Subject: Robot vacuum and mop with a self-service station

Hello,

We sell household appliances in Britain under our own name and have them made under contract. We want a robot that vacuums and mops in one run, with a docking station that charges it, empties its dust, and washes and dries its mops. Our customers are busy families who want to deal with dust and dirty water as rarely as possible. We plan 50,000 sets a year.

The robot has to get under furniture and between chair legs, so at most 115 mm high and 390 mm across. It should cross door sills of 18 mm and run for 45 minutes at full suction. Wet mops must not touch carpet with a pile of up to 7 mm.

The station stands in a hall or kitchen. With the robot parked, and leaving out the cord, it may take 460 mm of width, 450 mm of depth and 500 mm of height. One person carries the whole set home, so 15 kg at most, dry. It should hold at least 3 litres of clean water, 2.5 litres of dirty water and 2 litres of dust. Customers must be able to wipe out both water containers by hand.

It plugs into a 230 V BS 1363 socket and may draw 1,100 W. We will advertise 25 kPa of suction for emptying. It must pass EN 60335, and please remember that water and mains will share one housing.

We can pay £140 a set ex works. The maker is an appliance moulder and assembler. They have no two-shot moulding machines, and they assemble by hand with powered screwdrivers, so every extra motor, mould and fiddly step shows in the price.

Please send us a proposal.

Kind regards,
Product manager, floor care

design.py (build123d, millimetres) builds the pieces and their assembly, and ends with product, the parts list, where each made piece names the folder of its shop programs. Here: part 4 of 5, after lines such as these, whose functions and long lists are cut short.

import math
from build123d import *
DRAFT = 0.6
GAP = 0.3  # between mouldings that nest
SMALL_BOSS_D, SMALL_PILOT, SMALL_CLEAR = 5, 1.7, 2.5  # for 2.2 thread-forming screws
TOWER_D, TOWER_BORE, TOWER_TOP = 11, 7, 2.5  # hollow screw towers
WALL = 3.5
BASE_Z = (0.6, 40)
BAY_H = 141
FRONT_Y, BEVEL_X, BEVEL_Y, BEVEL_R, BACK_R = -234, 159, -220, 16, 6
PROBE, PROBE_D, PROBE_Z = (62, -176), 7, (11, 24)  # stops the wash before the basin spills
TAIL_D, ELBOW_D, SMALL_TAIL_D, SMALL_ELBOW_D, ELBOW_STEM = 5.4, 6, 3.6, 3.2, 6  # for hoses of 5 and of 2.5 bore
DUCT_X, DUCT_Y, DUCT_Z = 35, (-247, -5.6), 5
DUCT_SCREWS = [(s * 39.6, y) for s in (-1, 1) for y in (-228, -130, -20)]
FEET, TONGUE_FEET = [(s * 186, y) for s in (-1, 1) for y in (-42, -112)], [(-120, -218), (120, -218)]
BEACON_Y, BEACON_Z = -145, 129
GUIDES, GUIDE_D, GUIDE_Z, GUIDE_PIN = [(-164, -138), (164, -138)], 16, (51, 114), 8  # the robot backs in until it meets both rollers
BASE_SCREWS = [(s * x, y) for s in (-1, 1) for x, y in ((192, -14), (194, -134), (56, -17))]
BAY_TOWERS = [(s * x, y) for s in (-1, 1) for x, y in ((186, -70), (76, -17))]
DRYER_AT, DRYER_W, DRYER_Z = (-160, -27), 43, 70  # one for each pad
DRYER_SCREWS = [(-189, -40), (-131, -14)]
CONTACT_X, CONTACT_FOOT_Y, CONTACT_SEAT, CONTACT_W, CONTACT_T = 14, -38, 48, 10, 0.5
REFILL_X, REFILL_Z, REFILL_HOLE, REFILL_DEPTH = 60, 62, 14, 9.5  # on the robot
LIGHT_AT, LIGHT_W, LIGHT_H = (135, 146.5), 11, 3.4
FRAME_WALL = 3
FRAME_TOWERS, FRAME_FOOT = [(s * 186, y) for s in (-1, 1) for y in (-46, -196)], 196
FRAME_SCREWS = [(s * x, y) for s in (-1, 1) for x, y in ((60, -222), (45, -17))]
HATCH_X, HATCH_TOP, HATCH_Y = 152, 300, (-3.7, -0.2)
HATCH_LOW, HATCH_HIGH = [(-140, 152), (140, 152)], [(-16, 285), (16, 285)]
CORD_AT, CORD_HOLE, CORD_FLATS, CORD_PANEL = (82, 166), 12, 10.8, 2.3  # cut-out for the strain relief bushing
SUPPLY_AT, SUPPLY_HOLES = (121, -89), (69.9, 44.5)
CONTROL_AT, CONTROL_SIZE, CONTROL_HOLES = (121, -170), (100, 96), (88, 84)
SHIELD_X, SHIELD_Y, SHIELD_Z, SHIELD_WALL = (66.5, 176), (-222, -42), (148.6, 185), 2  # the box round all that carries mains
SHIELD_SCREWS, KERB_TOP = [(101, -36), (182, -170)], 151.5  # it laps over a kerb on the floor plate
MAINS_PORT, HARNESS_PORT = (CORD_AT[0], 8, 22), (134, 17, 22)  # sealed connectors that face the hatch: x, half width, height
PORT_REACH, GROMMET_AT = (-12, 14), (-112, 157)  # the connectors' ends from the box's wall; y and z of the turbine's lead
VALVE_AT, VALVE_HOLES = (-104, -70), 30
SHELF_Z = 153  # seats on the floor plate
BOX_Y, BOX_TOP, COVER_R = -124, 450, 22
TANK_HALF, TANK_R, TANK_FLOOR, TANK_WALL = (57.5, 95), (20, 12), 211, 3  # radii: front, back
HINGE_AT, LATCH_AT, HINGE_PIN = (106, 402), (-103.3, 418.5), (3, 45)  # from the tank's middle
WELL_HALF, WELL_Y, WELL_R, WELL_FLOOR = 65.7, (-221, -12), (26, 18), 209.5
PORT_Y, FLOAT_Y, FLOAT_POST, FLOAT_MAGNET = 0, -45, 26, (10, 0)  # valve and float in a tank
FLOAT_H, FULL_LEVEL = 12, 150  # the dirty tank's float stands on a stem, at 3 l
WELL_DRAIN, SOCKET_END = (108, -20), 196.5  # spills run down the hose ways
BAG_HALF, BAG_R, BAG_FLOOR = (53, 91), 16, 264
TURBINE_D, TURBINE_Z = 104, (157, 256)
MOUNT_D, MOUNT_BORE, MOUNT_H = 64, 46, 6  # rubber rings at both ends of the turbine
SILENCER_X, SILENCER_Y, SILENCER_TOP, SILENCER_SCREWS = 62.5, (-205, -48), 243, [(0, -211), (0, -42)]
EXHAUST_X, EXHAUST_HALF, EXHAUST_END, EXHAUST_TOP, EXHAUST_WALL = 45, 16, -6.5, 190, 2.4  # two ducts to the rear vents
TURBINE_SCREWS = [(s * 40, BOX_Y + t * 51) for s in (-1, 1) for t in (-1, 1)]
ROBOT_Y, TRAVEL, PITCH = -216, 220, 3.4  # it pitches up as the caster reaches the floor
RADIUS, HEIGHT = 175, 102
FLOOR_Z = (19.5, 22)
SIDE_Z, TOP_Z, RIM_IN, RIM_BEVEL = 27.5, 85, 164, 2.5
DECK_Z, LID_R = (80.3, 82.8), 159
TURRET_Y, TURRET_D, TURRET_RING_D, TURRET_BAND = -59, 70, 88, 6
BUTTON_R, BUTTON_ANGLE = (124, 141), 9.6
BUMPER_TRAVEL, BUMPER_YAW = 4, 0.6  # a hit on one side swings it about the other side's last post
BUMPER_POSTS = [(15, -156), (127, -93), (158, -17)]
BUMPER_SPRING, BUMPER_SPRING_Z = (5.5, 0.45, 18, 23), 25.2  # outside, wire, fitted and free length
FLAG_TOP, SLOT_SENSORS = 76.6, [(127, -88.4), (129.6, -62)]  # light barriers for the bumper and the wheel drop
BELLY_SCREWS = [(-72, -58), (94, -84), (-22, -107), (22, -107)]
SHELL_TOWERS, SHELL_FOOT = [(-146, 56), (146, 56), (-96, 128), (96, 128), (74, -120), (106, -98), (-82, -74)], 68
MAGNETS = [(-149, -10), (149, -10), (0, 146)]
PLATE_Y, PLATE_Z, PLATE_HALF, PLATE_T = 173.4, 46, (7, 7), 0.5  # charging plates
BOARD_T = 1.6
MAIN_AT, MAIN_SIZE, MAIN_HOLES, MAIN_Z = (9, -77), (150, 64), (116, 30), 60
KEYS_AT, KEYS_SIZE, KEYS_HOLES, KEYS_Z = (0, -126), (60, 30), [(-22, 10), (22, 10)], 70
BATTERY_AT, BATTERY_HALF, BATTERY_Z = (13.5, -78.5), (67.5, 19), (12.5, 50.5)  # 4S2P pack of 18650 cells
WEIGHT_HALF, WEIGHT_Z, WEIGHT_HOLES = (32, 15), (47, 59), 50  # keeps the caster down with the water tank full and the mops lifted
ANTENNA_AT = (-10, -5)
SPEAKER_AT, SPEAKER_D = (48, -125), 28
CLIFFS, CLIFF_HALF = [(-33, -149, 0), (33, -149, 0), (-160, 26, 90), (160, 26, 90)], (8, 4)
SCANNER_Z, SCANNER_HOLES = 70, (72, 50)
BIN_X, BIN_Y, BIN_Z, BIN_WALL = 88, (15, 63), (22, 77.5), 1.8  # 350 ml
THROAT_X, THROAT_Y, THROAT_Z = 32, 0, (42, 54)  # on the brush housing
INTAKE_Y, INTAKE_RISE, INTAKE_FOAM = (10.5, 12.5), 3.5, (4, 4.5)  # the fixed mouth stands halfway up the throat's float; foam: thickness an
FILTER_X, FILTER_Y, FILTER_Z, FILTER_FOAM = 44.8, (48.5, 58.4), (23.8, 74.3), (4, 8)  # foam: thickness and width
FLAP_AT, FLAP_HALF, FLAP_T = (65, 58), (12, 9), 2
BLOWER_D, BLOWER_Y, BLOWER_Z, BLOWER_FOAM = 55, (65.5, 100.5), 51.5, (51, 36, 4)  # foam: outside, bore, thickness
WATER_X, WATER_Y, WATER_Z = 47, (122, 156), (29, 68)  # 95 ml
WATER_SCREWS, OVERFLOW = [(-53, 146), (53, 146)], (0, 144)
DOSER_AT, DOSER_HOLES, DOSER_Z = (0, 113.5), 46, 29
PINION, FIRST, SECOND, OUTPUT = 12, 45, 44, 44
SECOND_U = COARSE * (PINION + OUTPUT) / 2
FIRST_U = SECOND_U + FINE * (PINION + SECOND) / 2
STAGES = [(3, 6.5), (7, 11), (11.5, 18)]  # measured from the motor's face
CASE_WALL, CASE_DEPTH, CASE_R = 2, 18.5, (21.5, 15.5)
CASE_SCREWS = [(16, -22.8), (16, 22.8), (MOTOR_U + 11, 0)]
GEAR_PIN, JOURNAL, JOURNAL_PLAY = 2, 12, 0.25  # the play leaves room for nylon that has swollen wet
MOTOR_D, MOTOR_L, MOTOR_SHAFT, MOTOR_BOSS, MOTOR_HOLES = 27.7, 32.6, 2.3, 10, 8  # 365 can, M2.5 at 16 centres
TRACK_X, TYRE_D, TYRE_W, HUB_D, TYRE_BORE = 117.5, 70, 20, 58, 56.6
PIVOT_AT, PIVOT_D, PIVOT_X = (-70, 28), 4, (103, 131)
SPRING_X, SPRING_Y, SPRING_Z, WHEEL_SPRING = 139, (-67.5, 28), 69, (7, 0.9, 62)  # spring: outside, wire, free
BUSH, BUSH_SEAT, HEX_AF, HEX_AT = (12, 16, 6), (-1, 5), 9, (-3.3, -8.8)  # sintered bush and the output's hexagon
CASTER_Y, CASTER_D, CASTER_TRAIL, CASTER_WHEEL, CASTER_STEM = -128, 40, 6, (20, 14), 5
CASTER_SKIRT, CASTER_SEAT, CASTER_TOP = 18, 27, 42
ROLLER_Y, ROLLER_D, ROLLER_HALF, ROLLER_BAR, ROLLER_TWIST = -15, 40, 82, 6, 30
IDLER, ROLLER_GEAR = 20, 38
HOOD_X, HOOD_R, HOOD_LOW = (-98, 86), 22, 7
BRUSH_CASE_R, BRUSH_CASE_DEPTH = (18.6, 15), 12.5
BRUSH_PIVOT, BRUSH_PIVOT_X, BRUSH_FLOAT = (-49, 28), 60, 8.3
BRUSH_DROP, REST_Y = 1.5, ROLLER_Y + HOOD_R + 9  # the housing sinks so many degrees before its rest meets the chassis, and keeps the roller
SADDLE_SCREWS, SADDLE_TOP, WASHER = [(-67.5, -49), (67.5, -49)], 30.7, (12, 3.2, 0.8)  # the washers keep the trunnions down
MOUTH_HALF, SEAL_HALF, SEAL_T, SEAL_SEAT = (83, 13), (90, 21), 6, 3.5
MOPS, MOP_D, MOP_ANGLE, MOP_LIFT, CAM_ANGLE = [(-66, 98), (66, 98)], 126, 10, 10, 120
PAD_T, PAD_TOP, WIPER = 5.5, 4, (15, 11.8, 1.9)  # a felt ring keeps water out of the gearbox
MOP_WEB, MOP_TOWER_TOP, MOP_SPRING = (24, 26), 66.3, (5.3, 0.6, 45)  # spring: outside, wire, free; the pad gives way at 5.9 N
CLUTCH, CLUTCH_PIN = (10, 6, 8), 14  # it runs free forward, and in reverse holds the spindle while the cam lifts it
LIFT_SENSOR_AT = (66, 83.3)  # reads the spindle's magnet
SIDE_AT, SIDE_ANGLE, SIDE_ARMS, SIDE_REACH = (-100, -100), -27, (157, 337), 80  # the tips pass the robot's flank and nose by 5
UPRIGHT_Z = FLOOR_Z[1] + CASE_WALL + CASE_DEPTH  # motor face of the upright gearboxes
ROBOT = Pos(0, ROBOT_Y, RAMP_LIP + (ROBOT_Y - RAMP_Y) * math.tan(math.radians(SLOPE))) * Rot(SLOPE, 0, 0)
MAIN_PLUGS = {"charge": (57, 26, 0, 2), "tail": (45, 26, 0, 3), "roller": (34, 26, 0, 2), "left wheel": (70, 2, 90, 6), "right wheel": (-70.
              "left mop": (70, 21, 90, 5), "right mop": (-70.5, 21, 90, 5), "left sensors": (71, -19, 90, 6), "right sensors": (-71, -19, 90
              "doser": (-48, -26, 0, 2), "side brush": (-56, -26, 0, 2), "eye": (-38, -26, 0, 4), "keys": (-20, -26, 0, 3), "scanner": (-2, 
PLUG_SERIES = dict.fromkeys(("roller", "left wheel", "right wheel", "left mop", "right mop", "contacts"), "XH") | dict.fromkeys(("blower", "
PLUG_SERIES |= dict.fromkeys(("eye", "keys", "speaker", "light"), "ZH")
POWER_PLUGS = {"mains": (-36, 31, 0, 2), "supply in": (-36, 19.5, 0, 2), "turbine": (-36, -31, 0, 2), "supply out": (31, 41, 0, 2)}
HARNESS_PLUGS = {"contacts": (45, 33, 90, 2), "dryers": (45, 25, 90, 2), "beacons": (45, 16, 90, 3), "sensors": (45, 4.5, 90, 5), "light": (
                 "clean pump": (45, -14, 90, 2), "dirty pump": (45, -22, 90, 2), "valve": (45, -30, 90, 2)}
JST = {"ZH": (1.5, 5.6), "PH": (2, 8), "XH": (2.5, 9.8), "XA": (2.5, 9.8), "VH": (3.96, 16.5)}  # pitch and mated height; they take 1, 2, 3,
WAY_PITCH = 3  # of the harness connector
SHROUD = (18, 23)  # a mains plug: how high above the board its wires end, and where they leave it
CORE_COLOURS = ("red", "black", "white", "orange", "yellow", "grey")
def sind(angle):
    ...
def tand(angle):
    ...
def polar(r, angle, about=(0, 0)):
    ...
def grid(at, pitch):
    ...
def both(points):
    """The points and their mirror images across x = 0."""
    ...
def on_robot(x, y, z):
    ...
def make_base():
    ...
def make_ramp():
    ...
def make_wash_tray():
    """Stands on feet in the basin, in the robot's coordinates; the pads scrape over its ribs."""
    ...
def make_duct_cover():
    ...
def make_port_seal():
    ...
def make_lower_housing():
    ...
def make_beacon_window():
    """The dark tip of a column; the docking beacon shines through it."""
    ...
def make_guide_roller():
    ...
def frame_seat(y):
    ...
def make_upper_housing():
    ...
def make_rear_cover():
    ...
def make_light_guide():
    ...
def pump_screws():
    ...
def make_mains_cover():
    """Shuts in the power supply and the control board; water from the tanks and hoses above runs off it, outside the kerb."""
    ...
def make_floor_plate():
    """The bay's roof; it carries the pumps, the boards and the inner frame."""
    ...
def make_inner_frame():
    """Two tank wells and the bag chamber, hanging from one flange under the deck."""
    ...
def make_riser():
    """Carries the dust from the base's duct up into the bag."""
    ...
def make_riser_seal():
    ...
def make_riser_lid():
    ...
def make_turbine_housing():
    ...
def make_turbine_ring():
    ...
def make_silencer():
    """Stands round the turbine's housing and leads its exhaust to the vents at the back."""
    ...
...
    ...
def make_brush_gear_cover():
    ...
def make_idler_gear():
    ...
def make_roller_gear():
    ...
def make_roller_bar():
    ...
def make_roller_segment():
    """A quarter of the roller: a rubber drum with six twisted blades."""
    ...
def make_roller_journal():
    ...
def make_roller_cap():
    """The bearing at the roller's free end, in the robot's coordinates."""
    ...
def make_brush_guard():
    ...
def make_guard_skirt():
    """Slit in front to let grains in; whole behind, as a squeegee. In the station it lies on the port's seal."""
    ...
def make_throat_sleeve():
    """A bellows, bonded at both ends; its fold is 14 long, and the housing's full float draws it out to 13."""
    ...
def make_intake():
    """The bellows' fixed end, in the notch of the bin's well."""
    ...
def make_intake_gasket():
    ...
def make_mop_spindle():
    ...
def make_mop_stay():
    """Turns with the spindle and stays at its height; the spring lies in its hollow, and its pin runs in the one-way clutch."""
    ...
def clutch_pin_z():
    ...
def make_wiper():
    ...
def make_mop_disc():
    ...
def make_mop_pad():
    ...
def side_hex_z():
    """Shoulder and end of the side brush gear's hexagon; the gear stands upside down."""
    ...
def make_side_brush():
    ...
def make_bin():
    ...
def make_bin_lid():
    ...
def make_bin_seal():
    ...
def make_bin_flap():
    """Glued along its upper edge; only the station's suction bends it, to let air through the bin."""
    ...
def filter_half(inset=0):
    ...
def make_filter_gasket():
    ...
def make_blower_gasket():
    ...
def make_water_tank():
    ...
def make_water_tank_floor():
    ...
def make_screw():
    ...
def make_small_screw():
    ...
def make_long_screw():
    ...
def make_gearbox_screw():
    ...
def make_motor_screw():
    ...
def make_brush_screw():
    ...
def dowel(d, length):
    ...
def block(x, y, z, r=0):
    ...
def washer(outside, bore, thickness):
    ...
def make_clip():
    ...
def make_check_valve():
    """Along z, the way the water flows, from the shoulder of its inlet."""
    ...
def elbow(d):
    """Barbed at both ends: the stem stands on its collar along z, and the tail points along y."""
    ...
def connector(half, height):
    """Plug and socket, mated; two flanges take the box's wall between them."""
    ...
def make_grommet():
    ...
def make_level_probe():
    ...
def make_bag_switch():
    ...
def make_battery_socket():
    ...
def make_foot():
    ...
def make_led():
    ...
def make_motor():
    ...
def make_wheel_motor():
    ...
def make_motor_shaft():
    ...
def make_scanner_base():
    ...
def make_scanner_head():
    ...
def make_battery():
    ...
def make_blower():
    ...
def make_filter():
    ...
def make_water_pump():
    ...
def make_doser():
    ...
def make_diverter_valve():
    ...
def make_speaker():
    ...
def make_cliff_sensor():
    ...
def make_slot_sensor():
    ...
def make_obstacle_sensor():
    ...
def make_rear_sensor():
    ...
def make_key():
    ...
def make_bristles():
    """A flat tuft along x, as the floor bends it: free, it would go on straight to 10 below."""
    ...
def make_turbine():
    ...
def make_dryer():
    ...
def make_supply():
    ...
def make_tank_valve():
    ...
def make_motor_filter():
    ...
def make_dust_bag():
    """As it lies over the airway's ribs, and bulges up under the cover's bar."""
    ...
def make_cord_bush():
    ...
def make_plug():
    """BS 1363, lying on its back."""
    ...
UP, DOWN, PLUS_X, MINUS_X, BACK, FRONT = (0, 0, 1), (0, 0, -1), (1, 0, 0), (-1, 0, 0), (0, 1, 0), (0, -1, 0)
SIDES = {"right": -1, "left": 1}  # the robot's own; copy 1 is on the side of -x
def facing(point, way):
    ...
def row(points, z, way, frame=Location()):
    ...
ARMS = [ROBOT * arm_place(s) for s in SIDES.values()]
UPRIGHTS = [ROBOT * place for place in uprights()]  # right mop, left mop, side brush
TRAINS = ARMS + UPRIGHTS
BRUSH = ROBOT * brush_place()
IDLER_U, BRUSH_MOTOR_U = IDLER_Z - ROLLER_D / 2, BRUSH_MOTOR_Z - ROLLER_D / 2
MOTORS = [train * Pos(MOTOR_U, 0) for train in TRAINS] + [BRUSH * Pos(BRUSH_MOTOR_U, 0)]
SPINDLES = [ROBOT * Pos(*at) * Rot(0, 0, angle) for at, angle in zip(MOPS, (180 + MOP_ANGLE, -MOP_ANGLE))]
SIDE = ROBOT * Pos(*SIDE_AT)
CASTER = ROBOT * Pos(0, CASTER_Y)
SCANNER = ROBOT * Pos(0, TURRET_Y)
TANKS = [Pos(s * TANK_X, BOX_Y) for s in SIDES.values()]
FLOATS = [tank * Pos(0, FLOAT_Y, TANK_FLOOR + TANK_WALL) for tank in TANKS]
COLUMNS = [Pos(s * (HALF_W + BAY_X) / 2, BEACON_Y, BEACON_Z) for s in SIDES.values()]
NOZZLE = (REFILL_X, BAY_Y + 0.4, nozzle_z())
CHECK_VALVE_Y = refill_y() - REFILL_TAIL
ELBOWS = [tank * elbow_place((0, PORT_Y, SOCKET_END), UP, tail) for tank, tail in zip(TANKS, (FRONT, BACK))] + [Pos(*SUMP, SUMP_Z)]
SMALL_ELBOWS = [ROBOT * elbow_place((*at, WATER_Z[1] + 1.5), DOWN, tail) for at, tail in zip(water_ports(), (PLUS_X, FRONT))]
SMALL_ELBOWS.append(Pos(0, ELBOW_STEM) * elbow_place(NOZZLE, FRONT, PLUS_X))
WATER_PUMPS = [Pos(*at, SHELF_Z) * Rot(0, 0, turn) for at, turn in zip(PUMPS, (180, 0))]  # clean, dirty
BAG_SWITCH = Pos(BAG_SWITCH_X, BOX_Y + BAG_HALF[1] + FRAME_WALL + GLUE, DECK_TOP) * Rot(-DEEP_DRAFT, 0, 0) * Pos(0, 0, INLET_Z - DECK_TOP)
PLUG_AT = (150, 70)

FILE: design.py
SCREWS = {
    "duct": row(DUCT_SCREWS, DUCT_Z - 2, DOWN),
    "contacts": row(both([(CONTACT_X, CONTACT_FOOT_Y)]), CONTACT_SEAT + CONTACT_T, UP),
    "base": row(BASE_SCREWS, BASE_Z[1] - WALL, DOWN),
    "dryer ducts": row(both(DRYER_SCREWS), BASE_Z[1] + 14.5, UP),
    "dryers": row(both(dryer_holes()), DRYER_Z + 2, UP),
    "bay": row(BAY_TOWERS, BAY_H - TOWER_TOP, DOWN),
    "supply": row(grid(SUPPLY_AT, SUPPLY_HOLES), SHELF_Z + BOARD_T, UP),
    "control": row(grid(CONTROL_AT, CONTROL_HOLES), SHELF_Z + BOARD_T, UP),
    "pumps": row(pump_screws(), SHELF_Z + 2, UP),
    "silencer": row(SILENCER_SCREWS, SHELF_Z + 2.5, UP),
    "mains cover": row(SHIELD_SCREWS, SHELF_Z + 2.5, UP),
    "floor": row(FRAME_TOWERS, FRAME_FOOT - TOWER_TOP, DOWN),
    "frame": [facing((*at, frame_seat(at[1]) - TOWER_TOP), DOWN) for at in FRAME_SCREWS],
    "turbine": row(TURBINE_SCREWS, BAG_FLOOR - FRAME_WALL - 14, DOWN),
    "hatch": [facing((x, HATCH_Y[1], z), (0, 1, 0)) for x, z in HATCH_LOW + HATCH_HIGH],
    "floats": [tank * Pos(0, FLOAT_Y, TANK_FLOOR + FLOAT_POST + WASHER[2]) for tank in TANKS],
    "shell": row(SHELL_TOWERS, SHELL_FOOT - TOWER_TOP, DOWN, ROBOT),
    "scanner": row(grid((0, TURRET_Y), SCANNER_HOLES), SCANNER_Z, DOWN, ROBOT),
    "keys": row(key_screws(), KEYS_Z, DOWN, ROBOT),
    "main": row(grid(MAIN_AT, MAIN_HOLES), MAIN_Z + BOARD_T, UP, ROBOT),
    "water": row(WATER_SCREWS, WATER_Z[0] + 2.5, UP, ROBOT) + row(doser_screws(), DOSER_Z + 2, UP, ROBOT),
    "saddles": row(SADDLE_SCREWS, SADDLE_TOP + WASHER[2], UP, ROBOT),
    "belly": row(BELLY_SCREWS, FLOOR_Z[0] - TOWER_TOP, DOWN, ROBOT),
    "wheels": [arm * facing((0, 0, HEX_AT[1] - 2.2), DOWN) for arm in ARMS],
    "keepers": [spindle * Pos(0, 0, MOP_WEB[0] - 4.42) for spindle in SPINDLES],
}
SMALL_SCREWS = [place for arm in ARMS for place in row(CASE_SCREWS, CASE_DEPTH + CASE_WALL, UP, arm)]
SMALL_SCREWS += row(brush_case_screws(), BRUSH_CASE_DEPTH + CASE_WALL, UP, BRUSH) + [ROBOT * facing((*at, FLOOR_Z[0] - 2.2 + post_rise(at)), DOWN) for at in both(BUMPER_POSTS)]
MAGNET_PLACES = row(MAGNETS, DECK_Z[0] - 2, UP, ROBOT) + row(MAGNETS, DECK_Z[0] + 0.1, UP, ROBOT)
MAGNET_PLACES += [spindle * Pos(0, 0, MOP_WEB[0] - 2) for spindle in SPINDLES] + [bell * Pos(*FLOAT_MAGNET) for bell in FLOATS]


def copies(piece, places):
    return [place * piece for place in places]


# Words for the product's description


def point(place, x=0, y=0, z=0):
    return [round(v, 3) for v in (place * Pos(x, y, z)).position]


def way(place, x=0, y=0, z=1):
    return [round(v, 5) for v in (place * Pos(x, y, z)).position - place.position]


def named(piece, *numbers):
    return [f"{piece}-{n}" for n in numbers]


def screws(group):
    before = sum(len(SCREWS[name]) for name in list(SCREWS)[: list(SCREWS).index(group)])
    return named("Screw", *range(before + 1, before + 1 + len(SCREWS[group])))


def put(names, start=UP, travel=40):
    return {"put": names if isinstance(names, list) else [names], "from": list(start), "travel": travel}


def group(name, first, *steps):
    return {"group": name, "steps": [{"put": [first]}, *steps]}


def hinge(name, on, moves, place, **more):
    return {"name": name, "type": "hinge", "on": on, "moves": moves, "at": point(place), "axis": way(place), **more}


def cable(d, finish, *points):
    """Straight from one (body, place) to the next, with each corner rounded to four diameters where the legs allow it."""
    at = [Vector(*p) for _, p in points]
    legs = [b - a for a, b in zip(at, at[1:])]
    rooms = [leg.length * (0.9 if k in (0, len(legs) - 1) else 0.49) for k, leg in enumerate(legs)]
    through = [(points[0][0], at[0], legs[0])]
    for (body, _), corner, before, after, room in zip(points[1:], at[1:], legs, legs[1:], map(min, rooms, rooms[1:])):
        setback = min(max(4 * d * tand(before.get_angle(after) / 2), 1), room)
        through += [(body, corner - before.normalized() * setback, before), (body, corner + after.normalized() * setback, after)]
    through.append((points[-1][0], at[-1], legs[-1]))
    return {"d": d, "finish": finish, "through": [[body, [round(v, 2) for v in p], [round(v, 3) for v in leg.normalized()]] for body, p, leg in through]}


def line(*points, d=2, finish="clear", end="robot"):
    """Through the robot, in its coordinates; the last point lies on the body named by end."""
    return cable(d, finish, *[("robot" if k < len(points) - 1 else end, on_robot(*p)) for k, p in enumerate(points)])


def run(*points, d=2, finish="clear"):
    return cable(d, finish, *[("station", p) for p in points])


def cores(loom, starts, rise, ends=None, colours=CORE_COLOURS):
    """The loom's single cores, bundled within its diameter; each leaves its own pin and runs straight through the plug, by rise."""
    n, last = len(starts), rise.normalized()
    side = (Vector(*starts[0]) - Vector(*starts[-1])).normalized() if n > 1 else Vector(1, 0, 0)
    d = loom["d"] / (1 + 1 / sind(180 / n)) if n > 1 else loom["d"]
    spot = lambda v: [round(w, 2) for w in v]
    ways = [[[loom["through"][0][0], spot(Vector(*pin) + rise * k), spot(last)] for k in (0, 1)] for pin in starts]
    for body, at, heading in loom["through"]:
        on = Vector(*heading)
        side, last = side - (on + last) * side.dot(on) / (1 + last.dot(on)), on
        for k, core in enumerate(ways):
            u, v = polar((loom["d"] - d) / 2, 360 * k / n)
            core.append([body, spot(Vector(*at) + side * u + on.cross(side) * v), heading])
    for core, end in zip(ways, ends or ()):
        core[-1][1] = list(end)
    return [{"d": round(d, 1), "finish": f"{colour} rubber", "through": core} for colour, core in zip(colours, ways)]


def series(plug):
    return "VH" if plug in POWER_PLUGS else PLUG_SERIES.get(plug, "PH")


def pin_at(board, plug, pin, pitch=JST["PH"][0]):
    x, y, turn, pins = plug
    return polar((pin - (pins + 1) / 2) * pitch, turn, (board[0] + x, board[1] + y))


def lead(plug, pins, *points, d=2, end="robot", **more):
    """From these pins of a plug on the main board."""
    pitch, height = JST[series(plug)]
    starts = [on_robot(*pin_at(MAIN_AT, MAIN_PLUGS[plug], pin, pitch), MAIN_Z + BOARD_T) for pin in pins]
    return cores(line(*points, d=d, end=end), starts, Vector(way(ROBOT, z=height)), **more)


def wire(plug, pins, *points, shrouded=False, d=2, **more):
    """From these pins of a plug on the station's control board; the shrouded mains plugs skip every second way."""
    place, (pitch, height) = (POWER_PLUGS | HARNESS_PLUGS)[plug], JST[series(plug)]
    pitch, (crimp, height) = (2 * pitch, SHROUD) if shrouded else (pitch, (0, height))
    starts = [(*pin_at(CONTROL_AT, place, pin, pitch), SHELF_Z + BOARD_T + crimp) for pin in pins]
    return cores(run(*points, d=d), starts, Vector(0, 0, height - crimp), **more)


def harness_way(plug, pin, face):
    """Where a pin of the control board's plug meets the inner (0) or the outer (1) face of the harness connector."""
    ways = [(name, n + 1) for name, place in HARNESS_PLUGS.items() for n in range(place[3])]
    column, upper = divmod(ways.index((plug, pin)), 2)
    x, _, height = HARNESS_PORT
    return x + (column - len(ways) / 4 + 0.5) * WAY_PITCH, SHIELD_Y[1] + PORT_REACH[face], KERB_TOP + height / 2 + (upper - 0.5) * WAY_PITCH


def harness(plug, pins, *points, **more):
    """From the outer face of the harness connector."""
    return cores(run(*points), [harness_way(plug, pin, 1) for pin in pins], Vector(0, 3, 0), **more)


def tail_of(place, d):
    return point(place, 0, 2.5 * d, -d)


def sideways(s, *points):
    return [(s * x, y, z) for x, y, z in points]


if __name__ == "__main__":
    assembly = Compound(children=[
        Location() * make_base(),  # Base-1
        Location() * make_ramp(),  # Ramp-1
        ROBOT * make_wash_tray(),  # Wash tray-1
        Location() * make_duct_cover(),  # Duct cover-1
        Pos(*PROBE) * make_level_probe(),  # Level probe-1
        ROBOT * Pos(0, ROLLER_Y, -SEAL_SEAT) * make_port_seal(),  # Port seal-1
        *copies(make_foot(), row(FEET + TONGUE_FEET, 3, UP)),  # Foot
        Location() * make_lower_housing(),  # Lower housing-1
        *copies(make_beacon_window(), COLUMNS),  # Beacon window
        *copies(make_led(), [column * Plane((0, 0.9, (BAY_H - BEACON_Z) / 2), (1, 0, 0), (0, -1, 0)).location for column in COLUMNS]),  # Beacon
        *copies(make_guide_roller(), row(GUIDES, GUIDE_Z[0] - GAP, UP)),  # Guide roller
        *copies(dowel(GUIDE_PIN, 100), row(GUIDES, 30, UP)),  # Guide pin
        *copies(make_station_contact(), [Pos(x, y, CONTACT_SEAT) for x, y in both([(CONTACT_X, CONTACT_FOOT_Y)])]),  # Station contact
        facing(NOZZLE, FRONT) * make_refill_nozzle(),  # Refill nozzle-1
        Location() * make_dryer_duct(),  # Dryer duct-1
        Location() * make_left_dryer_duct(),  # Left dryer duct-1
        *copies(make_dryer(), [Pos(*at, DRYER_Z) for at in both([DRYER_AT])[::-1]]),  # Dryer
        Location() * make_floor_plate(),  # Floor plate-1
        Pos(*SUPPLY_AT, SHELF_Z) * make_supply(),  # Power supply-1
        Pos(*CONTROL_AT, SHELF_Z) * make_control_board(),  # Control board-1
        Location() * make_mains_cover(),  # Mains cover-1
        Pos(MAINS_PORT[0], SHIELD_Y[1], KERB_TOP) * connector(*MAINS_PORT[1:]),  # Mains connector-1
        Pos(HARNESS_PORT[0], SHIELD_Y[1], KERB_TOP) * connector(*HARNESS_PORT[1:]),  # Harness connector-1
        Pos(SHIELD_X[0], *GROMMET_AT) * make_grommet(),  # Grommet-1
        *copies(make_water_pump(), WATER_PUMPS),  # Water pump
        Pos(*VALVE_AT, SHELF_Z) * make_diverter_valve(),  # Diverter valve-1
        Location() * make_upper_housing(),  # Upper housing-1
        Location() * make_light_guide(),  # Light guide-1
        Pos(LIGHT_AT[0], FRONT_Y + WALL + 1.6, LIGHT_AT[1]) * block(6, (0, 1.6), (-2.2, 2.2)),  # Status light-1
        Location() * make_rear_cover(),  # Rear cover-1
        Plane((CORD_AT[0], HATCH_Y[1], CORD_AT[1]), (1, 0, 0), (0, 1, 0)).location * make_cord_bush(),  # Cord bush-1
        Pos(*PLUG_AT) * make_plug(),  # Mains plug-1
        Location() * make_inner_frame(),  # Inner frame-1
        Location() * make_riser(),  # Riser-1
        Location() * make_riser_lid(),  # Riser lid-1
        Location() * make_riser_seal(),  # Riser seal-1
        Pos(0, BOX_Y) * make_turbine(),  # Turbine-1
        *copies(make_turbine_ring(), [Pos(0, BOX_Y, z) for z in (TURBINE_Z[0] - 5, BAG_FLOOR - FRAME_WALL - MOUNT_H)]),  # Turbine ring
        Location() * make_turbine_housing(),  # Turbine housing-1
        Location() * make_silencer(),  # Silencer-1
        *copies(block(EXHAUST_HALF - EXHAUST_WALL, (-22, HATCH_Y[0] - 0.1), (SHELF_Z, EXHAUST_TOP - 3)), [Pos(s * EXHAUST_X, 0) for s in SIDES.values()]),  # Exhaust filter
        Pos(0, BOX_Y, BAG_FLOOR) * make_motor_filter(),  # Motor filter-1
        BAG_SWITCH * make_bag_switch(),  # Bag switch-1
        Pos(0, BOX_Y) * make_dust_bag(),  # Dust bag-1
        Pos(0, BOX_Y) * make_cover_gasket(),  # Cover gasket-1
        Pos(0, BOX_Y) * make_dust_cover(),  # Dust cover-1
        *copies(make_tank_socket(), [tank * Pos(0, PORT_Y) for tank in TANKS]),  # Tank socket
        *copies(washer(12, 10.6, 5), [tank * Pos(0, PORT_Y, SOCKET_END + 0.5) for tank in TANKS]),  # Hose clip
        *copies(elbow(ELBOW_D), ELBOWS),  # Elbow
        *copies(elbow(SMALL_ELBOW_D), SMALL_ELBOWS),  # Small elbow
        *copies(block(11, 3, (-4, 0)), [tank * Pos(0, FLOAT_Y, WELL_FLOOR - FRAME_WALL) for tank in TANKS]),  # Reed switch
        *copies(make_tank(), TANKS),  # Tank
        TANKS[0] * Pos(0, PORT_Y, TANK_FLOOR) * make_tank_valve(),  # Outlet valve-1
        TANKS[1] * Pos(0, PORT_Y, TANK_FLOOR) * make_tank_valve(),  # Inlet valve-1
        *copies(make_float(), [FLOATS[0], FLOATS[1] * Pos(*FLOAT_MAGNET, FULL_LEVEL) * Rot(0, 0, 45)]),  # Float
        FLOATS[1] * make_float_stem(),  # Float stem-1
        *copies(washer(*WASHER), [tank * Pos(0, FLOAT_Y, TANK_FLOOR + FLOAT_POST) for tank in TANKS] + row(SADDLE_SCREWS, SADDLE_TOP, UP, ROBOT)),  # Washer
        *copies(make_tank_lid(), TANKS),  # Tank lid
        *copies(make_handle_strip(), TANKS),  # Handle strip
        *copies(make_lid_seal(), TANKS),  # Lid seal
        *copies(make_latch(), TANKS),  # Latch
        *copies(dowel(*HINGE_PIN), [tank * facing((-HINGE_PIN[1] / 2, *at), (1, 0, 0)) for at in (HINGE_AT, LATCH_AT) for tank in TANKS]),  # Hinge pin
        ROBOT * make_chassis(),  # Chassis-1
        ROBOT * make_upper_shell(),  # Upper shell-1
        ROBOT * make_front_cover(),  # Front cover-1
        ROBOT * make_top_lid(),  # Top lid-1
        *copies(make_button(), [ROBOT * Rot(0, 0, s * BUTTON_ANGLE) for s in SIDES.values()]),  # Button
        ROBOT * Pos(*KEYS_AT, KEYS_Z) * make_button_board(),  # Button board-1
        *copies(make_key(), [ROBOT * Pos(*key_at(s), KEYS_Z + BOARD_T) for s in SIDES.values()]),  # Key switch
        SCANNER * make_turret_ring(),  # Turret ring-1
        SCANNER * make_turret_cap(),  # Turret cap-1
        SCANNER * Pos(0, 0, HEIGHT - 0.5) * make_turret_disc(),  # Turret disc-1
        SCANNER * make_scanner_base(),  # Scanner base-1
        SCANNER * make_scanner_head(),  # Scanner head-1
        ROBOT * make_bumper(),  # Bumper-1
        ROBOT * make_front_window(),  # Front window-1
        ROBOT * make_side_window(),  # Side window-1
        ROBOT * make_bumper_strip(),  # Bumper strip-1
        *copies(make_bumper_spring(), [ROBOT * facing((x, y + SMALL_BOSS_D / 2, BUMPER_SPRING_Z), (0, 1, 0)) for x, y in both(BUMPER_POSTS[2:])]),  # Bumper spring
        *copies(make_slot_sensor(), [ROBOT * Pos(*at, DECK_Z[0]) for at in both(SLOT_SENSORS)]),  # Slot sensor
        *copies(make_cliff_sensor(), [ROBOT * Pos(x, y, FLOOR_Z[0] + 1.2) * Rot(0, 0, angle) for x, y, angle in CLIFFS]),  # Cliff sensor
        ROBOT * Pos(0, CASTER_Y - 21.2) * make_obstacle_sensor(),  # Obstacle sensor-1
        ROBOT * block((-160.5, -154.7), (-50, -32), (50, 63), 1),  # Wall sensor-1
        ROBOT * make_rear_sensor(),  # Rear sensor-1
        *copies(make_charging_plate(), [ROBOT * facing((s * CONTACT_X, PLATE_Y, PLATE_Z), (0, 1, 0)) for s in SIDES.values()]),  # Charging plate
        ROBOT * make_refill_valve(),  # Refill valve-1
        ROBOT * facing((REFILL_X, CHECK_VALVE_Y, REFILL_Z), FRONT) * make_check_valve(),  # Check valve-1
        ROBOT * Pos(*MAIN_AT, MAIN_Z) * make_main_board(),  # Main board-1
        ROBOT * Pos(*battery_plug_at()) * make_battery_socket(),  # Battery socket-1
        ROBOT * Pos(*BATTERY_AT) * make_battery(),  # Battery-1
        ROBOT * Pos(*ANTENNA_AT, DECK_Z[0]) * block(20, 4, (-0.5, 0)),  # Antenna-1
        ROBOT * Pos(0, CASTER_Y, WEIGHT_Z[0]) * make_balance_weight(),  # Balance weight-1
        ROBOT * Pos(*SPEAKER_AT, FLOOR_Z[1]) * make_speaker(),  # Speaker-1
        ROBOT * make_bottom_cover(),  # Bottom cover-1
        ARMS[0] * make_right_wheel_arm(),  # Right wheel arm-1
        ARMS[1] * make_left_wheel_arm(),  # Left wheel arm-1
        *copies(make_mop_gearbox(), UPRIGHTS[:2]),  # Mop gearbox
        UPRIGHTS[2] * make_side_gearbox(),  # Side gearbox-1
        *copies(make_gearbox_cover(), TRAINS),  # Gearbox cover
        *copies(make_wheel_motor(), MOTORS[:2]),  # Wheel motor
        *copies(make_motor_shaft(), MOTORS[:2]),  # Wheel motor shaft
        *copies(make_motor(), MOTORS[2:]),  # Motor
        *copies(make_motor_shaft(), MOTORS[2:]),  # Motor shaft
        *copies(make_motor_pinion(), MOTORS),  # Motor pinion
        *copies(make_first_gear(), [train * Pos(FIRST_U, 0) for train in TRAINS]),  # First gear
        *copies(make_second_gear(), [train * Pos(SECOND_U, 0) for train in TRAINS]),  # Second gear
        *copies(make_output_gear(), ARMS),  # Output gear
        UPRIGHTS[2] * Pos(0, 0, sum(STAGES[2])) * Rot(180, 0, 0) * make_side_gear(),  # Side gear-1
        *copies(dowel(GEAR_PIN, 20), [train * Pos(u, 0, 0.2) for train in TRAINS for u in (FIRST_U, SECOND_U)]),  # Gear pin
        *copies(washer(BUSH[1], BUSH[0], BUSH[2]), [arm * Pos(0, 0, BUSH_SEAT[0]) for arm in ARMS]),  # Wheel bush
        *copies(make_wheel(), ARMS),  # Wheel
        *copies(make_tyre(), ARMS),  # Tyre
        *copies(dowel(PIVOT_D, 40), [ROBOT * facing((s * (sum(PIVOT_X) / 2 - 20), *PIVOT_AT), (s, 0, 0)) for s in SIDES.values()]),  # Pivot rod
        *copies(make_wheel_spring(), [ROBOT * facing((s * SPRING_X, SPRING_Y[0], SPRING_Z), (0, 1, 0)) for s in SIDES.values()]),  # Wheel spring
        CASTER * make_caster_fork(),  # Caster fork-1
        CASTER * make_caster_stem(),  # Caster stem-1
        CASTER * Pos(0, 0, CASTER_TOP + 0.12) * make_clip(),  # Clip-1
        CASTER * facing((0, CASTER_TRAIL, CASTER_WHEEL[0] / 2), (1, 0, 0)) * make_caster_wheel(),  # Caster wheel-1
        CASTER * facing((-10, CASTER_TRAIL, CASTER_WHEEL[0] / 2), (1, 0, 0)) * dowel(3, 20),  # Caster axle-1
        ROBOT * make_brush_housing(),  # Brush housing-1
        BRUSH * make_brush_gear_cover(),  # Brush gear cover-1
        BRUSH * Pos(IDLER_U, 0) * make_idler_gear(),  # Idler gear-1
        BRUSH * Pos(IDLER_U, 0, 0.2) * dowel(GEAR_PIN, 14),  # Idler pin-1
        BRUSH * make_roller_gear(),  # Roller gear-1
        BRUSH * make_roller_bar(),  # Roller bar-1
        *copies(make_roller_segment(), [BRUSH * Pos(0, 0, ROLLER_HALF * (k / 2 - 1) - HOOD_X[1]) * Rot(0, 0, 90 * k) for k in range(4)]),  # Roller segment
        BRUSH * make_roller_journal(),  # Roller journal-1
        ROBOT * make_roller_cap(),  # Roller cap-1
        ROBOT * make_brush_guard(),  # Brush guard-1
        ROBOT * make_guard_skirt(),  # Guard skirt-1
        ROBOT * make_throat_sleeve(),  # Throat sleeve-1
        ROBOT * make_intake(),  # Intake-1
        ROBOT * Plane((0, INTAKE_Y[1], sum(THROAT_Z) / 2 + INTAKE_RISE), PLUS_X, BACK).location * make_intake_gasket(),  # Intake gasket-1
        UPRIGHTS[0] * make_right_mop_gear(),  # Right mop gear-1
        UPRIGHTS[1] * make_left_mop_gear(),  # Left mop gear-1
        *copies(make_mop_spindle(), SPINDLES),  # Mop spindle
        *copies(make_mop_spring(), [spindle * Pos(0, 0, MOP_WEB[1]) for spindle in SPINDLES]),  # Mop spring
        *copies(make_mop_stay(), SPINDLES),  # Mop stay
        *copies(dowel(CLUTCH[1], CLUTCH_PIN), [spindle * Pos(0, 0, clutch_pin_z()) for spindle in SPINDLES]),  # Clutch pin
        *copies(washer(*CLUTCH), [spindle * Pos(0, 0, MOP_TOWER_TOP) for spindle in SPINDLES]),  # Clutch
        *copies(make_wiper(), [spindle * Pos(0, 0, FLOOR_Z[1] - WIPER[2] + 0.4) for spindle in SPINDLES]),  # Wiper
        *copies(block(6, 3.5, (0, 3)), [ROBOT * Pos(*at, UPRIGHT_Z) for at in both([LIFT_SENSOR_AT])]),  # Lift sensor

        *copies(make_mop_disc(), SPINDLES),  # Mop disc
        *copies(make_mop_pad(), [spindle * Pos(0, 0, PAD_TOP - PAD_T) for spindle in SPINDLES]),  # Mop pad
        SIDE * Rot(0, 0, SIDE_ANGLE) * make_side_brush(),  # Side brush-1
        SIDE * facing((0, 0, side_hex_z()[1] - 2.4), DOWN) * make_brush_screw(),  # Brush screw-1
        *copies(make_bristles(), [SIDE * Rot(0, 0, SIDE_ANGLE + a) for a in SIDE_ARMS]),  # Bristles
        ROBOT * make_bin(),  # Bin-1
        ROBOT * make_bin_lid(),  # Bin lid-1
        ROBOT * make_bin_seal(),  # Bin seal-1
        ROBOT * Plane((FLAP_AT[0], BIN_Y[0] + BIN_WALL + 0.1, FLAP_AT[1]), (1, 0, 0), (0, 1, 0)).location * make_bin_flap(),  # Bin flap-1
        ROBOT * make_filter(),  # Filter-1
        ROBOT * Pos(0, FILTER_Y[1], FILTER_Z[1]) * Rot(-90 - DRAFT, 0, 0) * Pos(0, filter_half()[1]) * make_filter_gasket(),  # Filter gasket-1
        ROBOT * make_blower(),  # Blower-1
        ROBOT * facing((0, BLOWER_Y[0], BLOWER_Z), (0, -1, 0)) * make_blower_gasket(),  # Blower gasket-1
        ROBOT * block((38, 50), (BLOWER_Y[0] + 7, BLOWER_Y[1] - 7), (BLOWER_Z + 8, BLOWER_Z + 27)),  # Exhaust foam-1
        ROBOT * make_water_tank(),  # Water tank-1
        ROBOT * make_water_tank_floor(),  # Water tank floor-1
        ROBOT * Pos(*DOSER_AT, DOSER_Z) * make_doser(),  # Dosing pump-1
        *copies(dowel(6, 2), MAGNET_PLACES),  # Magnet
        *copies(make_screw(), [place for places in SCREWS.values() for place in places]),  # Screw
        *copies(make_long_screw(), row(weight_screws(), WEIGHT_Z[1], UP, ROBOT)),  # Long screw
        *copies(make_small_screw(), SMALL_SCREWS),  # Small screw
        *copies(make_gearbox_screw(), row(upright_screws(), FLOOR_Z[0], DOWN, ROBOT)),  # Gearbox screw
        *copies(make_motor_screw(), [motor * Pos(0, s * MOTOR_HOLES, CASE_WALL) for motor in MOTORS for s in (-1, 1)]),  # Motor screw
    ])

    WHITE, BLACK, GREY, NATURAL = "#f4f4f4 plastic", "#262626 plastic", "#8a8c8e plastic", "#e8e4d8 plastic"
    made = {
        ("ABS", WHITE): ["Base", "Ramp", "Upper shell", "Front cover", "Top lid", "Bumper"],
        ("ABS V0", WHITE): ["Lower housing", "Upper housing", "Floor plate", "Rear cover"],
        ("ABS V0", BLACK): ["Inner frame", "Silencer", "Mains cover"],
        ("ABS", "#2b2b2b plastic"): ["Tank lid", "Latch", "Dust cover", "Handle strip"],
        ("ABS", "#141414 plastic"): ["Tank"],
        ("ABS", BLACK): ["Chassis", "Bumper strip", "Bottom cover", "Turret ring", "Riser", "Riser lid", "Intake"],
        ("acetal (POM)", BLACK): ["Side gearbox", "Gearbox cover"],
        ("ABS", GREY): ["Wash tray", "Wheel", "Brush guard", "Mop disc", "Water tank", "Water tank floor", "Refill nozzle"],
        ("ABS", "#dcdcdc plastic"): ["Button"],
        ("PC", "#dcdcdc plastic"): ["Turret cap"],
        ("PC", "#2a2a2c plastic"): ["Front window", "Side window", "Beacon window"],
        ("PC", "#4fa8d8 plastic"): ["Light guide"],
        ("PC", "clear"): ["Duct cover", "Bin", "Bin lid"],
        ("ABS", NATURAL): ["Float", "Float stem"],
        ("PP V0", BLACK): ["Turbine housing"],
        ("PA6-GF30 V0", BLACK): ["Dryer duct", "Left dryer duct"],
        ("acetal (POM)", NATURAL): ["Motor pinion", "Second gear", "Roller gear", "Roller journal", "Mop stay"],
        ("acetal (POM)", "#c8c8c8 plastic"): ["Guide roller"],
        ("PA6", NATURAL): ["First gear", "Output gear", "Side gear", "Idler gear", "Left mop gear", "Right mop gear", "Mop spindle", "Roller cap"],
        ("PA6", BLACK): ["Caster fork", "Caster wheel", "Side brush", "Left wheel arm", "Right wheel arm", "Mop gearbox", "Brush housing", "Brush gear cover"],
        ("TPE", "black rubber"): ["Tyre"],
        ("rubber NR", "#555555 rubber"): ["Roller segment"],
        ("silicone", "#3a3a3a rubber"): ["Lid seal", "Tank socket", "Turbine ring", "Refill valve"],
        ("rubber EPDM", "black rubber"): ["Throat sleeve", "Guard skirt", "Bin flap", "Bin seal", "Riser seal", "Cover gasket"],
        ("foam", "#3a3a3a foam"): ["Port seal", "Blower gasket", "Filter gasket", "Intake gasket"],
        ("felt", "#b9bcc0 felt"): ["Mop pad"],
        ("felt", "white felt"): ["Wiper"],
        ("aluminium 5052-H32", "aluminium"): ["Turret disc"],
        ("phosphor bronze", "nickel"): ["Station contact"],
        ("brass C260", "nickel"): ["Charging plate"],
        ("spring steel", "zinc steel"): ["Wheel spring", "Bumper spring", "Mop spring"],
        ("cold-heading steel C10C", "zinc steel"): ["Caster stem"],
        ("mild steel S235", "zinc steel"): ["Roller bar", "Balance weight"],
        ("FR4", "green circuit board"): ["Main board", "Button board", "Control board"],
    }
    standard = {"Screw": "TAPPING 2.9x9.5", "Long screw": "TAPPING 2.9x19", "Small screw": "TAPPING 2.2x9.5", "Gearbox screw": "TAPPING 2.2x13", "Motor screw": "ISO7045 M2.5x5",  # the motors' screws have a locking patch
                "Guide pin": "ISO2338 8x100", "Clip": "DIN6799 4", "Magnet": "MAGNET 6x2", "Foot": "FOOT 12x3", "Beacon": "LED 5"}
    WHEEL_MOTOR, MOTOR = "brushed DC motor 365, 14.4 V, 5000 rpm, 0.01 N m, with knurled shaft and magnetic encoder", "brushed DC motor 365, 14.4 V, 10500 rpm, 0.008 N m, with knurled shaft"
    LIDAR = "laser distance scanner 5 V 2 W with belt motor, 300 rpm"
    units = {
        "Wheel motor": (WHEEL_MOTOR, "steel", "zinc steel", 68), "Wheel motor shaft": (WHEEL_MOTOR, "steel", "steel", 0.4),
        "Motor": (MOTOR, "steel", "zinc steel", 62), "Motor shaft": (MOTOR, "steel", "steel", 0.4),
        "Scanner base": (LIDAR, "ABS", BLACK, 115), "Scanner head": (LIDAR, "ABS", "#101010 plastic", 55),
        "Battery": ("lithium-ion battery pack 14.4 V 5200 mAh, 4S2P 18650, with protection, thermistor and a 3-way plug, 10 A", "cells in a sleeve", "#2a58b8 plastic", 400),
        "Blower": ("brushless centrifugal blower 14.4 V 38 W, 8000 Pa, with driver", "PA6-GF30", BLACK, 180),
        "Filter": ("pleated filter cassette with sponge", "paper", "white paper", 18), "Exhaust foam": ("filter foam 12 x 21 x 19", "foam", "#3a3a3a foam", 1),
        "Dosing pump": ("peristaltic dosing pump 12 V 1 W", "PA6", NATURAL, 24), "Speaker": ("voice loudspeaker 28 mm, 8 ohm, 1 W", "steel", "zinc steel", 6),
        "Cliff sensor": ("infrared cliff sensor module 3.3 V", "PC", BLACK, 2), "Slot sensor": ("slotted optical switch 3.3 V", "PC", BLACK, 1),
        "Obstacle sensor": ("infrared obstacle sensor module 3.3 V", "PC", BLACK, 8), "Wall sensor": ("infrared wall sensor module 3.3 V", "PC", BLACK, 3),
        "Rear sensor": ("infrared docking receiver module 3.3 V", "PC", BLACK, 2), "Lift sensor": ("Hall switch module 3.3 V, 1 mT", "FR4", "green circuit board", 1),
        "Battery socket": ("battery socket, 3 ways at 3.96, 10 A", "PA6", NATURAL, 1), "Antenna": ("adhesive antenna 2.4 GHz, 40 x 8, with U.FL lead", "polyimide", BLACK, 1),
        "Clutch": ("drawn-cup roller clutch HF0608, 6 x 10 x 8, knurled", "steel", "steel", 2), "Clutch pin": ("hardened steel pin 6 x 14, knurled at one end", "steel", "steel", 3.1),
        "Key switch": ("sealed key switch 6 mm square, 5 high, surface mount", "PA6", BLACK, 0.3), "Bristles": ("nylon bristle tuft", "nylon bristles", WHITE, 0.4),
        "Gear pin": ("knurled steel pin 2 x 20", "steel", "steel", 0.5), "Idler pin": ("knurled steel pin 2 x 14", "steel", "steel", 0.35), "Pivot rod": ("knurled steel pin 4 x 40", "steel", "steel", 3.9),
        "Hinge pin": ("knurled stainless pin 3 x 45", "stainless steel", "stainless steel", 2.5), "Caster axle": ("knurled stainless pin 3 x 20", "stainless steel", "stainless steel", 1.1),
        "Brush screw": ("countersunk thread-forming screw 2.9 x 9.5, cross recess", "stainless steel", "stainless steel", 0.4),
        "Wheel bush": ("sintered bronze bush 12 x 16 x 6", "sintered bronze", "bronze", 3.5), "Washer": ("wide washer 3.2 x 12 x 0.8", "stainless steel", "stainless steel", 0.7),
        "Turbine": ("vacuum turbine with universal motor 230 V 1000 W, 25 kPa, ball bearings and thermal cut-out", "steel", "zinc steel", 1150),
        "Water pump": ("diaphragm water pump 24 V 5 W", "PA6", NATURAL, 110), "Diverter valve": ("three-way solenoid valve 24 V 2 W", "PA6", BLACK, 55),
        "Dryer": ("drying fan 24 V 2 W with PTC heater 24 V 12 W, thermostat and thermal fuse", "PBT-GF30", BLACK, 85),
        "Power supply": ("open frame power supply 230 V to 24 V, 3 A, 72 W", "circuit board", "green circuit board", 110),
        "Status light": ("blue LED module 3 V 0.02 W", "FR4", "green circuit board", 0.5), "Reed switch": ("reed switch in a flat case", "PA6", BLACK, 2),
        "Outlet valve": ("spring check valve with strainer, 12 mm, opens at 0.1 bar", "ABS", NATURAL, 3), "Inlet valve": ("duckbill check valve, 12 mm", "ABS", NATURAL, 3),
        "Check valve": ("barbed check valve for hose of 2.5 bore, opens at 0.03 bar", "PP", NATURAL, 0.4),
        "Elbow": ("barbed elbow for hose of 5 bore", "ABS", NATURAL, 0.6), "Small elbow": ("barbed elbow for hose of 2.5 bore", "ABS", NATURAL, 0.15),
        "Hose clip": ("spring band hose clip 11", "stainless steel", "stainless steel", 1), "Level probe": ("two-pin water level probe 3.3 V", "ABS", BLACK, 1.5),
        "Mains connector": ("sealed connector pair, 2 ways, 250 V 10 A", "PA6 V0", BLACK, 12), "Harness connector": ("sealed connector pair, 20 ways, 3 A", "PA6 V0", BLACK, 24),
        "Grommet": ("slide-in cable grommet, bore 4", "rubber EPDM", "black rubber", 0.7), "Bag switch": ("sealed plunger microswitch 3.3 V", "PA6", BLACK, 1.5),
        "Motor filter": ("filter foam 45 x 60 x 3", "foam", "#3a3a3a foam", 0.3), "Exhaust filter": ("self-adhesive filter foam 27 x 18 x 34", "foam", "#3a3a3a foam", 0.5),
        "Dust bag": ("nonwoven dust bag 2.5 l with collar", "fabric", "white fabric", 28),
        "Cord bush": ("strain relief bushing, hole 12 x 10.8, round cord 6.8", "PA6", BLACK, 1.39), "Mains plug": ("mains plug BS 1363 with 13 A fuse, on 1.5 m of cord", "PVC", WHITE, 175),
    }
    pieces = {name: {"folder": name.lower().replace(" ", "_"), "material": material, "finish": finish} for (material, finish), names in made.items() for name in names}
    pieces |= {name: {"bought": size} for name, size in standard.items()}
    pieces |= {name: dict(zip(("bought", "material", "finish", "grams"), unit)) for name, unit in units.items()}
    for name in ("Motor", "Wheel motor"):
        pieces[name]["threads"] = [{"male": False, "d": 2.5, "pitch": 0.45, "from": [0, y, 0], "to": [0, y, -4]} for y in (-MOTOR_HOLES, MOTOR_HOLES)]
    pieces["Brush screw"]["threads"] = [{"male": True, "d": 2.9, "pitch": -1.1, "from": [0, 0, -1.4], "to": [0, 0, -9.5]}]
    pieces["Screw"] |= {"material": "stainless steel 410", "finish": "stainless steel"}  # some stand in water, and the mops' magnets must hold theirs
    pieces["Station contact"]["flexible"] = pieces["Bristles"]["flexible"] = True

    R_UP, R_DOWN, AHEAD, ASTERN = way(ROBOT), way(ROBOT, z=-1), way(ROBOT, 0, -1, 0), way(ROBOT, 0, 1, 0)
    ACROSS = lambda *at: ROBOT * facing(at, (1, 0, 0))
    ROLL = math.pi * TYRE_D / 360  # mm a degree of the wheels
    MOPS_UP = {"right mop lift": -CAM_ANGLE, "left mop lift": CAM_ANGLE}
    RIDING = {"brush float": 3}  # the brush housing rides up on the port's seal, until the station's suction draws it down
    bodies = {
        "station": ["Base-1"],
        "robot": ["Chassis-1", "Upper shell-1", "Front cover-1", "Top lid-1", *named("Button", 1, 2), "Button board-1", *named("Key switch", 1, 2), "Turret ring-1", "Turret cap-1",
                  "Turret disc-1", "Scanner base-1", *named("Bumper spring", 1, 2), *named("Slot sensor", 1, 2, 3, 4), *named("Cliff sensor", 1, 2, 3, 4), "Obstacle sensor-1",
                  "Wall sensor-1", "Rear sensor-1", *named("Charging plate", 1, 2), "Refill valve-1", "Check valve-1", "Main board-1", "Battery-1", "Speaker-1", "Bottom cover-1",
                  *named("Mop gearbox", 1, 2), "Side gearbox-1", *named("Gearbox cover", 3, 4, 5), *named("Motor", 1, 2, 3), *named("Gear pin", *range(5, 11)),
                  *named("Motor screw", *range(5, 11)), *named("Gearbox screw", *range(1, 10)), *named("Wheel spring", 1, 2), *named("Mop spring", 1, 2), *named("Wiper", 1, 2), *named("Clutch", 1, 2),
                  "Battery socket-1", "Antenna-1", "Balance weight-1", *named("Long screw", 1, 2), "Intake-1", "Intake gasket-1", *named("Small elbow", 1, 2),
                  *named("Lift sensor", 1, 2), "Bin-1", "Bin lid-1", "Bin seal-1", "Bin flap-1", "Filter-1", "Filter gasket-1", "Blower-1", "Blower gasket-1", "Exhaust foam-1", "Water tank-1", "Water tank floor-1",
                  "Dosing pump-1", *named("Washer", 3, 4), *named("Magnet", *range(1, 7)), *[name for kind in ("shell", "scanner", "keys", "main", "water", "saddles", "belly") for name in screws(kind)]],
        "scanner": ["Scanner head-1"],
        "bumper": ["Bumper-1", "Front window-1", "Side window-1", "Bumper strip-1", *named("Small screw", *range(9, 15))],
        "caster": ["Caster fork-1", "Caster stem-1", "Clip-1", "Caster axle-1"],
        "caster wheel": ["Caster wheel-1"],
        "brush housing": ["Brush housing-1", "Brush gear cover-1", "Idler pin-1", "Motor-4", *named("Motor screw", 11, 12), *named("Small screw", 7, 8), "Roller cap-1", "Brush guard-1", "Guard skirt-1", "Throat sleeve-1"],
        "roller": ["Roller gear-1", "Roller bar-1", *named("Roller segment", 1, 2, 3, 4), "Roller journal-1"],
        "roller idler": ["Idler gear-1"],
        "roller rotor": ["Motor shaft-4", "Motor pinion-6"],
        "side brush": ["Side gear-1", "Side brush-1", "Brush screw-1", *named("Bristles", 1, 2)],
    }
    joints = [
        {"name": "travel", "type": "turn-slide", "on": "station", "moves": "robot", "at": on_robot(0, 0, TYRE_D / 2), "axis": AHEAD, "about": [-1, 0, 0],
         "range": {"slide": [0, TRAVEL], "turn": [0, PITCH]}, "after": {"left wheel": 115 / ROLL, **MOPS_UP, **RIDING}, "lifts_off": True, "comes_out": True},
        hinge("scanner", "robot", "scanner", SCANNER * Pos(0, 0, TOP_Z - 5)),
        {"name": "bumper", "type": "turn-slide", "on": "robot", "moves": "bumper", "at": on_robot(0, BUMPER_POSTS[2][1], FLOOR_Z[1]), "axis": ASTERN, "about": R_UP,
         "range": {"slide": [0, BUMPER_TRAVEL], "turn": [-BUMPER_YAW, BUMPER_YAW]}, "after": {"bumper.slide": BUMPER_TRAVEL / 2}},
        hinge("caster", "robot", "caster", CASTER * Pos(0, 0, CASTER_SEAT + 7)),
        hinge("caster wheel", "caster", "caster wheel", ACROSS(0, CASTER_Y + CASTER_TRAIL, CASTER_WHEEL[0] / 2)),
        hinge("brush float", "robot", "brush housing", ACROSS(0, *BRUSH_PIVOT), range=[-BRUSH_DROP, BRUSH_FLOAT]),
        hinge("roller", "brush housing", "roller", BRUSH),
        hinge("roller idler", "brush housing", "roller idler", BRUSH * Pos(IDLER_U, 0, 7)),
        hinge("roller rotor", "brush housing", "roller rotor", MOTORS[5]),
        hinge("side brush", "robot", "side brush", UPRIGHTS[2] * Pos(0, 0, CASE_DEPTH)),
    ]
    couples = [
        {"follows": "travel.slide", "drive": "left wheel", "ratio": ROLL, "friction": True, "between": ["Base-1", "Tyre-2"]},
        {"follows": "roller idler", "drive": "roller", "ratio": -ROLLER_GEAR / IDLER, "between": ["Idler gear-1", "Roller gear-1"]},
        {"follows": "roller rotor", "drive": "roller idler", "ratio": -FIRST / PINION, "between": ["Motor pinion-6", "Idler gear-1"]},
    ]
    drives = [
        {"joint": "scanner", "by": ["Scanner base-1", "Scanner head-1"], "rated": 0.005, "peak": 0.01, "speed": 1800},
        {"joint": "roller", "by": ["Motor-4", "Motor shaft-4"], "rated": 0.05, "peak": 0.2, "speed": 7500},
    ]
    stops = [
        {"joint": "bumper.slide", "at": 0, "between": ["Bumper-1", "Chassis-1"]}, {"joint": "bumper.slide", "at": BUMPER_TRAVEL, "between": ["Bumper-1", "Chassis-1"]},
        {"joint": "brush float", "at": -BRUSH_DROP, "between": ["Brush housing-1", "Chassis-1"]}, {"joint": "brush float", "at": BRUSH_FLOAT, "between": ["Brush housing-1", "Upper shell-1"]},
    ]
    joins = [  # the welds are ultrasonic; their energy directors are not drawn
        ["Ramp-1", "Base-1", "rests"], ["Wash tray-1", "Base-1", "rests"], ["Port seal-1", "Base-1", "glue"], *[[foot, "Base-1", "glue"] for foot in named("Foot", *range(1, 7))],
        ["Refill nozzle-1", "Lower housing-1", "glue"], ["Light guide-1", "Upper housing-1", "glue"], ["Status light-1", "Light guide-1", "glue"], ["Cord bush-1", "Rear cover-1", "snap"],
        ["Riser lid-1", "Riser-1", "weld"], ["Riser-1", "Inner frame-1", "glue"], ["Riser seal-1", "Base-1", "glue"], ["Dust bag-1", "Riser-1", "press"], ["Cover gasket-1", "Inner frame-1", "glue"], ["Dust cover-1", "Cover gasket-1", "rests"],
        ["Front cover-1", "Upper shell-1", "glue"], ["Turret ring-1", "Upper shell-1", "glue"], ["Turret cap-1", "Upper shell-1", "glue"], ["Turret cap-1", "Turret ring-1", "glue"], ["Turret disc-1", "Turret cap-1", "glue"],
        ["Front window-1", "Bumper-1", "glue"], ["Side window-1", "Bumper-1", "glue"], ["Obstacle sensor-1", "Chassis-1", "glue"], ["Wall sensor-1", "Chassis-1", "glue"],
        ["Rear sensor-1", "Upper shell-1", "glue"], ["Refill valve-1", "Upper shell-1", "press"], ["Check valve-1", "Refill valve-1", "press"], ["Speaker-1", "Chassis-1", "glue"],
        *[[name, "Upper shell-1", "glue"] for name in named("Slot sensor", 1, 2, 3, 4) + named("Magnet", 1, 2, 3)], *[[name, "Chassis-1", "glue"] for name in named("Cliff sensor", 1, 2, 3, 4)],
        *[[f"Magnet-{k + 3}", other, how] for k in (1, 2, 3) for other, how in (("Top lid-1", "glue"), (f"Magnet-{k}", "magnet"))],
        ["Caster stem-1", "Caster fork-1", "press"], ["Caster axle-1", "Caster fork-1", "press"], ["Idler pin-1", "Brush housing-1", "press"], ["Motor pinion-6", "Motor shaft-4", "press"],
        *[[name, "Roller bar-1", "press"] for name in named("Roller segment", 1, 2, 3, 4) + ["Roller journal-1"]], ["Brush guard-1", "Brush housing-1", "snap"],
        ["Throat sleeve-1", "Brush housing-1", "glue"], ["Intake-1", "Chassis-1", "glue"], ["Intake gasket-1", "Intake-1", "glue"], ["Guard skirt-1", "Brush guard-1", "glue"],
        *[[name, "Side brush-1", "glue"] for name in named("Bristles", 1, 2)], ["Battery socket-1", "Main board-1", "solder"], ["Antenna-1", "Upper shell-1", "glue"],
        ["Mains connector-1", "Mains cover-1", "glue"], ["Harness connector-1", "Mains cover-1", "glue"], ["Grommet-1", "Mains cover-1", "press"],
        ["Elbow-3", "Base-1", "glue"], ["Level probe-1", "Base-1", "glue"], ["Small elbow-3", "Refill nozzle-1", "glue"],
        ["Bag switch-1", "Inner frame-1", "glue"], ["Motor filter-1", "Inner frame-1", "rests"], ["Float-2", "Float stem-1", "glue"],
        ["Bin seal-1", "Bin lid-1", "glue"], ["Bin seal-1", "Bin-1", "press"], ["Bin flap-1", "Bin-1", "glue"], ["Filter gasket-1", "Filter-1", "glue"], ["Blower gasket-1", "Blower-1", "glue"],
        ["Exhaust foam-1", "Blower-1", "glue"], ["Water tank floor-1", "Water tank-1", "weld"],
    ]
    springs, followers, order = [], [], []

    # The five gear trains, each built aside
    trains = [("right wheel", "right arm", "Right wheel arm-1", "Output gear-1"), ("left wheel", "left arm", "Left wheel arm-1", "Output gear-2"),
              ("right mop", "robot", "Mop gearbox-1", "Right mop gear-1"), ("left mop", "robot", "Mop gearbox-2", "Left mop gear-1"), ("side brush", "robot", "Side gearbox-1", "Side gear-1")]
